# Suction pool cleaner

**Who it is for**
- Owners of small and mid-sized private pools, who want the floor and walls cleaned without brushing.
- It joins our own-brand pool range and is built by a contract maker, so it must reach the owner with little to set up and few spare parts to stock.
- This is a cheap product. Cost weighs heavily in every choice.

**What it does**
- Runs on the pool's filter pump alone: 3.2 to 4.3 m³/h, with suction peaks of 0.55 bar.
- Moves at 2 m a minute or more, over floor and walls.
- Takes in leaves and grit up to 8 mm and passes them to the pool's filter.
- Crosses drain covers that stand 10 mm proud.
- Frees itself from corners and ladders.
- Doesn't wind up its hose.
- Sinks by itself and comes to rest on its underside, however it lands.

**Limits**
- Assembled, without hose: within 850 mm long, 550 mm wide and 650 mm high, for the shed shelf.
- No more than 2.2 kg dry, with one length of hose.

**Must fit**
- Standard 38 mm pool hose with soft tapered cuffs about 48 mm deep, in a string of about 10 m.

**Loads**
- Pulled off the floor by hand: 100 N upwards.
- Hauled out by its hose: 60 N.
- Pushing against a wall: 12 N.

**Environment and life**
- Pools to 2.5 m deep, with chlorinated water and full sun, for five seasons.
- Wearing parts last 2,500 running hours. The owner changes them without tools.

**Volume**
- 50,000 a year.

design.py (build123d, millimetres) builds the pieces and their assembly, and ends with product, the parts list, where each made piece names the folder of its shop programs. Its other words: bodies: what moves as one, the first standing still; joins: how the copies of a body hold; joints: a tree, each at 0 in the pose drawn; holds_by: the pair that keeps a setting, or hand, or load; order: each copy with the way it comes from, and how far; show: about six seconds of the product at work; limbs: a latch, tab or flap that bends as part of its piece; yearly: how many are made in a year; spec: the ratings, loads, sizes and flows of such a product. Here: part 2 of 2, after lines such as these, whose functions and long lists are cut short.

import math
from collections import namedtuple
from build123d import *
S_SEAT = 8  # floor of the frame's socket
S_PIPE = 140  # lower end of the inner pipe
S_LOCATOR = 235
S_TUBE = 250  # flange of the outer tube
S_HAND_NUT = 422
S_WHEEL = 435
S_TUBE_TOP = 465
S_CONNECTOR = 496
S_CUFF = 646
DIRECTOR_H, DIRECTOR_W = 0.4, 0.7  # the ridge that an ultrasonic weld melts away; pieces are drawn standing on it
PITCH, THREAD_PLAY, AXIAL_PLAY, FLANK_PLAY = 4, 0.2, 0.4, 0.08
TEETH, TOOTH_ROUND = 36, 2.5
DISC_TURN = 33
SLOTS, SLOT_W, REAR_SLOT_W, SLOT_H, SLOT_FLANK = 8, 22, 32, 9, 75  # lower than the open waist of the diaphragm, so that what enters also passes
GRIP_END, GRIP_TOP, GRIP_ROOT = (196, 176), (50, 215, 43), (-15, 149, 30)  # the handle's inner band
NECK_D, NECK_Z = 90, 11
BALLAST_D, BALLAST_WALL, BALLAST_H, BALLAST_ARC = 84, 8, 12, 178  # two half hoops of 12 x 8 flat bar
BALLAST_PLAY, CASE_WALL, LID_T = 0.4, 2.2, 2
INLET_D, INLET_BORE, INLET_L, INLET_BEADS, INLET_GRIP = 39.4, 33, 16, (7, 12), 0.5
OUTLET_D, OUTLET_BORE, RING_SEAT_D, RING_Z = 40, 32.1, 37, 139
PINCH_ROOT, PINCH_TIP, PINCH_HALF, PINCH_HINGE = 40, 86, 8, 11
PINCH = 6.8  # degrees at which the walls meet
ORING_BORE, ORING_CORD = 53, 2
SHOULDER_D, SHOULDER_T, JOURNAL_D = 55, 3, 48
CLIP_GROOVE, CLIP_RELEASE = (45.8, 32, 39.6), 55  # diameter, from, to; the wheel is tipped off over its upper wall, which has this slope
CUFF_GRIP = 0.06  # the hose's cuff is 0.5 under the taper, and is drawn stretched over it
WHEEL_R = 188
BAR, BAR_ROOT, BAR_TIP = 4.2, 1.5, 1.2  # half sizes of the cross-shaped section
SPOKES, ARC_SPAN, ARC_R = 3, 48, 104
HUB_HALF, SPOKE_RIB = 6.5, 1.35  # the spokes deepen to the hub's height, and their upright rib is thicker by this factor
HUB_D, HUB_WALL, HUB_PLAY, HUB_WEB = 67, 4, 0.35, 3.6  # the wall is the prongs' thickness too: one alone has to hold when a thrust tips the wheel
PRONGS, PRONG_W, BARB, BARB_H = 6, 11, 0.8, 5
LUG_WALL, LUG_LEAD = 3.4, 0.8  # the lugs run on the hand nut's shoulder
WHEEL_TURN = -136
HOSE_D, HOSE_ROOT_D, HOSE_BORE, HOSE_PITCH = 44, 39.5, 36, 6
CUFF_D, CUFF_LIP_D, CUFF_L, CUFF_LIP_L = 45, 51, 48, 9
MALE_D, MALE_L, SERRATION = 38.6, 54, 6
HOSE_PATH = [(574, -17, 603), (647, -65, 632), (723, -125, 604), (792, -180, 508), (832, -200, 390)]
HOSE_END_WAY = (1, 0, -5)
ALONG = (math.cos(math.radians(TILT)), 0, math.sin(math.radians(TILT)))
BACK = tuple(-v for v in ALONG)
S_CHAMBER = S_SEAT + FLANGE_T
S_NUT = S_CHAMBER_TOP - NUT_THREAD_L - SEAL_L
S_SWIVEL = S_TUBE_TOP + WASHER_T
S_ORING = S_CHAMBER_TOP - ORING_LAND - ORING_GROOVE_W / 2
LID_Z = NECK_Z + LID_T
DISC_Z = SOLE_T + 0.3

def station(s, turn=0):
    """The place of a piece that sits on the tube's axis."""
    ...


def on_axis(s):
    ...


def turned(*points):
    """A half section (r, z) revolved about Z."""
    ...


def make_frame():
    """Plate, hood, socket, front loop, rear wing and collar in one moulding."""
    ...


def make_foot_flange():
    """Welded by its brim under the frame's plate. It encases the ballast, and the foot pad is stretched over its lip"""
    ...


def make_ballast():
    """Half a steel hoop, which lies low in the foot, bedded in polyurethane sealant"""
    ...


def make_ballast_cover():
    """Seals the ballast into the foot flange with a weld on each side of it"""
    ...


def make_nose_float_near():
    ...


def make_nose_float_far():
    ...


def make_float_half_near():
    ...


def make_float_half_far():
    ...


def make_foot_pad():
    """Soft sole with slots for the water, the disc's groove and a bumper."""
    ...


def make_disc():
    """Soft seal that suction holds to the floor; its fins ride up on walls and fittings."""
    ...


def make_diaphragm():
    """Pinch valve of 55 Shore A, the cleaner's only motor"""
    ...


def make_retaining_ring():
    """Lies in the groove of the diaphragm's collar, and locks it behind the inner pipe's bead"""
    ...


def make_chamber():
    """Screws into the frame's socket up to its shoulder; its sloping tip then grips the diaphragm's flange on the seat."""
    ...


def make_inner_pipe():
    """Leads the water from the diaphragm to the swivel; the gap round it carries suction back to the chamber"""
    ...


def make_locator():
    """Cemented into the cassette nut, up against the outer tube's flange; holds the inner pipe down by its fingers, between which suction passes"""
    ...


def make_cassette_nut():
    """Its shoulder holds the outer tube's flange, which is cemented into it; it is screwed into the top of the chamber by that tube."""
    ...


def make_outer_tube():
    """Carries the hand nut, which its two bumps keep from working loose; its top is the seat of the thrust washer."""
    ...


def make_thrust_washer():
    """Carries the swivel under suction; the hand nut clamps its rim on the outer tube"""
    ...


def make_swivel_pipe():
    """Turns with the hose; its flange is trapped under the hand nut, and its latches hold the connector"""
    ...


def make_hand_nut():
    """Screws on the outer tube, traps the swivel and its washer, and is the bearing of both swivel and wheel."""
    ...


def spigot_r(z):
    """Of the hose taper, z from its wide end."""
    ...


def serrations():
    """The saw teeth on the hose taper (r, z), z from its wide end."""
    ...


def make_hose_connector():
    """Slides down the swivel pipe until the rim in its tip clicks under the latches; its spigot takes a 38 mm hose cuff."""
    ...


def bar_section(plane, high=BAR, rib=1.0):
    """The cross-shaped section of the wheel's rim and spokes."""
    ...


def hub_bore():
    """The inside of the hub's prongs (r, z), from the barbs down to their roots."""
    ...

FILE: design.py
def make_wheel():
    """Rolls the cleaner off corners and ladders; the prongs of its hub click into the hand nut's groove."""
    bore = JOURNAL_D / 2 + HUB_PLAY
    sleeve, low, high = bore + HUB_WALL, S_HAND_NUT + SHOULDER_T - S_WHEEL + 0.1, hub_bore()[0][1]
    foot, ease = bore + LUG_WALL, 0.2 / math.tan(math.radians(CLIP_RELEASE))
    # Each arc crosses its spoke at ARC_R and meets the rim ARC_SPAN to both sides
    depth, chord = WHEEL_R * math.cos(math.radians(ARC_SPAN)) - ARC_R, WHEEL_R * math.sin(math.radians(ARC_SPAN))
    bow = (chord ** 2 + depth ** 2) / (2 * depth)
    with BuildPart() as spoke:
        extrude(bar_section(Plane.YZ.offset(bore + 1), HUB_HALF - 0.1, SPOKE_RIB), amount=WHEEL_R - bore - 1)
        add(turned((0, -HUB_HALF), (2 * HUB_D / 3, -HUB_HALF), (WHEEL_R + 1, 0.2 - BAR), (WHEEL_R + 1, BAR - 0.2), (2 * HUB_D / 3, HUB_HALF), (0, HUB_HALF)), mode=Mode.INTERSECT)
        sweep_angle = math.degrees(math.asin(chord / bow))
        for way in (1, -1):
            revolve(bar_section(Plane.XZ.shift_origin((ARC_R, 0, 0))), Axis((ARC_R + bow, 0, 0), (0, 0, way)), sweep_angle)
        Cylinder(WHEEL_R + 0.5, 4 * BAR, mode=Mode.INTERSECT)
    with BuildPart() as finger:
        add(turned(*hub_bore(), (sleeve, HUB_HALF), (sleeve - 0.6, high + ease), (JOURNAL_D / 2 - BARB + 0.2, high + ease)))
        with BuildSketch(Plane.YZ):
            Trapezoid(PRONG_W, high + 1, 86, align=(Align.CENTER, Align.MIN))
        extrude(amount=HUB_D, mode=Mode.INTERSECT)
    with BuildPart() as lug:
        add(turned((bore + 0.15, -HUB_HALF), (bore + 0.2, low + 2 * LUG_LEAD), (bore + 0.2 + LUG_LEAD, low), (foot - 0.1, low), (foot, -HUB_HALF)))
        with BuildSketch(Plane.YZ):
            Trapezoid(PRONG_W + 3, 1 - low, 82, rotation=180, align=(Align.CENTER, Align.MIN))
        extrude(amount=HUB_D, mode=Mode.INTERSECT)
    with BuildPart() as part:
        revolve(bar_section(Plane.XZ.shift_origin((WHEEL_R, 0, 0))), Axis.Z)
        add(turned((bore + 0.15, -HUB_HALF), (foot, -HUB_HALF), (foot + 0.1, -HUB_WEB / 2), (HUB_D / 2, -HUB_WEB / 2), (HUB_D / 2, HUB_WEB / 2), (sleeve + 0.1, HUB_WEB / 2), (sleeve, HUB_HALF), (bore, HUB_HALF)))
        with PolarLocations(0, SPOKES):
            add(spoke.part)
        with PolarLocations(0, PRONGS):
            add(finger.part)
        with PolarLocations(0, PRONGS, start_angle=180 / PRONGS):
            add(lug.part)
    return part.part


def make_hose():
    """One bought section of corrugated 38 mm hose, with a female and a serrated male cuff."""
    start, end, down = station(S_CUFF + CUFF_L).position, Vector(HOSE_PATH[-1]), Vector(HOSE_END_WAY).normalized()
    path = Edge.make_spline([start, *map(Vector, HOSE_PATH)], tangents=[Vector(ALONG), down], scale=False)
    count = round(path.length / HOSE_PITCH)
    across = Vector(0, 1, 0)

    def ring(t, d):
        way = path.tangent_at(t)
        return Wire.make_circle(d / 2, Plane(path.position_at(t), x_dir=across - way * across.dot(way), z_dir=way))

    def cuff(at, way, rows):
        return [Wire.make_circle(d / 2, Plane(at + way * z, x_dir=across, z_dir=way)) for z, d in rows]

    taper = lambda z: 2 * spigot_r(z) - CUFF_GRIP
    bites = [(z - CUFF_L, 2 * r - CUFF_GRIP) for r, z in serrations()]
    teeth = [(z + dz, MALE_D - z / 30 - less) for z in range(SERRATION, MALE_L, SERRATION) for dz, less in ((0.3, 0.8), (0.6, 0))]
    outside = [*cuff(start, Vector(ALONG), [(z - CUFF_L, d) for z, d in ((0, CUFF_LIP_D - 4), (2, CUFF_LIP_D), (CUFF_LIP_L - 3, CUFF_LIP_D), (CUFF_LIP_L, CUFF_D), (CUFF_L - 1, CUFF_D))]),
               *[ring((k + f) / count, d) for k in range(count) for f, d in ((0.15, HOSE_ROOT_D), (0.4, HOSE_D), (0.9, HOSE_D))],
               *cuff(end, down, [(0.5, CUFF_D), (SERRATION - 1, CUFF_D), (SERRATION, MALE_D), *teeth, (MALE_L + SERRATION, MALE_D - 2.4)])]
    inside = [*cuff(start, Vector(ALONG), [(-CUFF_L, taper(0) + 2), (1.5 - CUFF_L, taper(1.5)), *bites, (0, taper(CUFF_L))]),
              *[ring(k / 40, HOSE_BORE) for k in range(1, 40)], *cuff(end, down, [(0, HOSE_BORE), (SERRATION, HOSE_BORE - 3), (MALE_L + SERRATION, HOSE_BORE - 4)])]
    wall = [*outside, *inside[::-1], outside[0]]
    with BuildPart() as part:
        add(Solid(Shell([Face.make_surface_from_curves(a.edge(), b.edge()) for a, b in zip(wall, wall[1:])])), clean=False)
    return part.part


def make_o_ring():
    """Seals the cassette nut in the chamber, and is fitted with silicone grease; drawn round, though the bore squeezes it"""
    with BuildPart() as part:
        Torus((ORING_BORE + ORING_CORD) / 2, ORING_CORD / 2)
    return part.part


if __name__ == "__main__":
    assembly = Compound(children=[
        Location() * make_frame(),  # Frame-1
        Location() * make_foot_flange(),  # Foot flange-1
        *[Location((0, 0, LID_Z + BALLAST_PLAY), (0, 0, turn - BALLAST_ARC / 2)) * make_ballast() for turn in (90, 270)],  # Ballast
        Pos(0, 0, NECK_Z - DIRECTOR_H) * make_ballast_cover(),  # Ballast cover-1
        Location() * make_nose_float_near(),  # Nose float near-1
        Location() * make_nose_float_far(),  # Nose float far-1
        Location() * make_float_half_near(),  # Float half near-1
        Location() * make_float_half_far(),  # Float half far-1
        Location() * make_foot_pad(),  # Foot pad-1
        Rot(0, 0, DISC_TURN - 180 / TEETH) * make_disc(),  # Disc-1
        station(S_CHAMBER) * make_chamber(),  # Chamber-1
        station(S_SEAT) * make_diaphragm(),  # Diaphragm-1
        station(S_SEAT + RING_Z) * make_retaining_ring(),  # Retaining ring-1
        station(S_PIPE) * make_inner_pipe(),  # Inner pipe-1
        station(S_LOCATOR) * make_locator(),  # Locator-1
        station(S_NUT) * make_cassette_nut(),  # Cassette nut-1
        station(S_ORING) * make_o_ring(),  # O-ring-1
        station(S_TUBE) * make_outer_tube(),  # Outer tube-1
        station(S_TUBE_TOP) * make_thrust_washer(),  # Thrust washer-1
        station(S_SWIVEL) * make_swivel_pipe(),  # Swivel pipe-1
        station(S_HAND_NUT) * make_hand_nut(),  # Hand nut-1
        station(S_WHEEL, WHEEL_TURN) * make_wheel(),  # Deflector wheel-1
        station(S_CONNECTOR) * make_hose_connector(),  # Hose connector-1
        Location() * make_hose(),  # Hose-1
    ])

STROKES, HOSE_SWING, SUCTION = 16, 35, 0.55
TURQUOISE, GREY, WHITE = "#00a9cf plastic", "#70767a plastic", "#f1f0f2 plastic"


def made(name, material, finish, **more):
    return name, {"folder": name.lower().replace(" ", "_"), "material": material, "finish": finish, **more}


def screwed(copy, way, threaded, clear):
    """A step of assembly: it is brought up straight, then screwed home."""
    return {"put": [copy], "path": [[v * threaded for v in way], [v * clear for v in way]], "lead": PITCH, "at": on_axis(0)}


product = {
    "name": "Suction pool cleaner",
    "yearly": 50000,
    # All plastics are grades that bear sunlight and chlorine, and TPU is a polyether of 80 Shore A; only their families are named
    "pieces": dict([
        made("Frame", "ASA", GREY),
        made("Foot flange", "ASA", GREY),
        made("Ballast", "mild steel S235", "zinc steel"),
        made("Ballast cover", "ASA", GREY),
        made("Nose float near", "ASA", TURQUOISE),
        made("Nose float far", "ASA", TURQUOISE),
        made("Float half near", "ASA", TURQUOISE),
        made("Float half far", "ASA", TURQUOISE),
        made("Foot pad", "TPU", TURQUOISE),
        made("Disc", "TPU", "#00a2c4 plastic"),
        made("Chamber", "PP", TURQUOISE),
        made("Diaphragm", "silicone", "#d9e070 plastic"),
        made("Retaining ring", "acetal (POM)", WHITE),
        made("Inner pipe", "PP", WHITE),
        made("Locator", "ASA", WHITE),
        made("Cassette nut", "ASA", GREY),
        ("O-ring", {"bought": f"ORING {ORING_BORE}x{ORING_CORD}", "material": "rubber EPDM"}),
        made("Outer tube", "ASA", TURQUOISE),
        made("Thrust washer", "HDPE", WHITE),
        made("Swivel pipe", "ASA", WHITE),
        made("Hand nut", "acetal (POM)", WHITE),
        made("Deflector wheel", "PP", "#5f6668 plastic"),
        made("Hose connector", "PP", WHITE),
        ("Hose", {"bought": "pool cleaner hose section 38 mm, corrugated, with cuffs", "material": "EVA", "finish": "#ececf1 plastic", "grams": 120}),
    ]),
    "bodies": {"head": ["Frame-1"], "disc": ["Disc-1"], "wheel": ["Deflector wheel-1"], "swivel": ["Swivel pipe-1", "Hose connector-1", "Hose-1"]},
    "joints": [
        {"name": "disc", "type": "hinge", "on": "head", "moves": "disc", "at": [0, 0, DISC_Z], "axis": [0, 0, 1]},
        {"name": "wheel", "type": "hinge", "on": "head", "moves": "wheel", "at": on_axis(S_WHEEL), "axis": ALONG},
        {"name": "swivel", "type": "hinge", "on": "head", "moves": "swivel", "at": on_axis(S_SWIVEL), "axis": ALONG, "holds_by": "load"},  # it runs free: the water and the next section carry the hose
    ],
    "joins": [
        ["Nose float near-1", "Nose float far-1", "weld"],  # ultrasonic
        ["Float half near-1", "Float half far-1", "weld"],  # ultrasonic
        ["Nose float far-1", "Frame-1", "glue"],  # solvent cement on the rib
        ["Float half far-1", "Frame-1", "glue"],  # solvent cement on the rib
        *[[copy, "Foot flange-1", "glue"] for copy in ("Ballast-1", "Ballast-2")],  # a bed of sealant, which isn't drawn
        ["Ballast cover-1", "Foot flange-1", "weld"],  # ultrasonic
        ["Foot flange-1", "Frame-1", "weld"],  # ultrasonic
        ["Foot pad-1", "Foot flange-1", "snap"],  # the soft pad is stretched over the lip and keyed
        ["Diaphragm-1", "Chamber-1", "press"],  # by its beads; the chamber's thread then clamps its flange on the frame's seat
        ["Retaining ring-1", "Diaphragm-1", "snap"],
        ["Inner pipe-1", "Diaphragm-1", "press"],
        ["Outer tube-1", "Cassette nut-1", "glue"],  # solvent cement; the nut's shoulder takes the pull of the hose
        ["Locator-1", "Cassette nut-1", "glue"],  # solvent cement
        ["Thrust washer-1", "Hand nut-1", "snap"],  # behind the thread, where it keeps the swivel pipe in too
        ["Hand nut-1", "Outer tube-1", "snap"],  # the detent, over the thread's last turn
        ["Hose connector-1", "Swivel pipe-1", "snap"],
        ["Hose-1", "Hose connector-1", "snap"],  # a push fit: the soft cuff stretches over the taper and its serrations
        ["Deflector wheel-1", "Hand nut-1", "snap"],  # its prongs click into the groove, and then run in it
    ],
    "order": [
        {"put": ["Frame-1"]},
        {"group": "foot", "steps": [
            {"put": ["Foot flange-1"]},
            {"put": ["Ballast-1", "Ballast-2"], "from": [0, 0, -1], "travel": 30},
            {"put": ["Ballast cover-1"], "from": [0, 0, -1], "travel": 20},
        ]},
        {"put": ["@foot"], "from": [0, 0, -1], "travel": 30},
        {"put": ["Nose float far-1", "Float half far-1"], "from": [0, 1, 0], "travel": 60},
        {"put": ["Nose float near-1", "Float half near-1"], "from": [0, -1, 0], "travel": 60},
        {"put": ["Foot pad-1"], "from": [0, 0, -1], "travel": 40},
        {"group": "valve", "steps": [
            {"put": ["Diaphragm-1"]},
            {"put": ["Retaining ring-1"], "from": ALONG, "travel": 30},
            {"put": ["Inner pipe-1"], "from": ALONG, "travel": 40},
        ]},
        {"group": "cassette", "steps": [
            {"put": ["Chamber-1"]},
            {"put": ["@valve"], "from": BACK, "travel": 430},
        ]},
        screwed("@cassette", ALONG, 4 * PITCH, 260),
        {"group": "stem", "steps": [
            {"put": ["Cassette nut-1"]},
            {"put": ["Outer tube-1"], "from": BACK, "travel": 270},
            {"put": ["Locator-1"], "from": BACK, "travel": 45},
            {"put": ["O-ring-1"], "from": BACK, "travel": 30},
        ]},
        screwed("@stem", ALONG, 3 * PITCH, 220),
        {"group": "top", "steps": [
            {"put": ["Hand nut-1"]},
            {"put": ["Swivel pipe-1"], "from": BACK, "travel": 300},
            {"put": ["Thrust washer-1"], "from": BACK, "travel": 60},
        ]},
        screwed("@top", ALONG, 4 * PITCH, 45),
        {"put": ["Deflector wheel-1"], "from": ALONG, "travel": 300},
        {"put": ["Hose connector-1"], "from": ALONG, "travel": 220},
        {"put": ["Disc-1"], "from": [0, 0, -1], "travel": 40},  # worked over the sole a side at a time, not pushed on straight
        {"put": ["Hose-1"], "from": ALONG, "travel": 70},
    ],
    "limbs": [
        {"name": name, "of": "Diaphragm-1", "box": [[min(0, side * INLET_D / 2), -PINCH_HALF, PINCH_ROOT], [max(0, side * INLET_D / 2), PINCH_HALF, PINCH_TIP]],
         "at": [side * PINCH_HINGE, 0, PINCH_ROOT], "axis": [0, -side, 0], "range": [0, PINCH]}
        for name, side in (("lower wall", 1), ("upper wall", -1))
    ],
    "show": [
        {"move": {"lower wall": PINCH * (k % 2), "upper wall": PINCH * (k % 2), "disc": 180 * k / STROKES, "wheel": 360 * k / STROKES, "swivel": round(HOSE_SWING * math.sin(math.tau * k / STROKES))},
         "seconds": 6 / STROKES, "steady": True}
        for k in range(1, STROKES + 1)
    ],
    # No motor, board or cable: the pool's filter pump draws 3.2 to 4.3 m3/h through the hose, and the diaphragm beats 5 to 6 times a second.
    "spec": {
        "grams": 1900,  # an estimate: the dry head and one section of hose
        "flows": [{"of": "water", "bar": SUCTION, "in": [0, 0, SLOT_H], "out": list(HOSE_PATH[-1]), "bore": 18}],  # suction at its peak, not pressure; the waist is a slit of about this bore's area
        "loads": [
            {"on": "Hose connector-1", "newtons": 60, "way": ALONG, "at": on_axis(S_CUFF)},  # hauled out of the pool by its hose
            {"on": "Frame-1", "newtons": 100, "way": [0, 0, 1], "at": [GRIP_TOP[0], 0, GRIP_TOP[1] - 4]},  # pulled off the floor by its handle
            {"on": "Deflector wheel-1", "newtons": 12, "way": [-1, 0, 0], "at": list((station(S_WHEEL) * Pos(WHEEL_R, 0, 0)).position)},  # its full thrust against a wall
        ],
    },
}
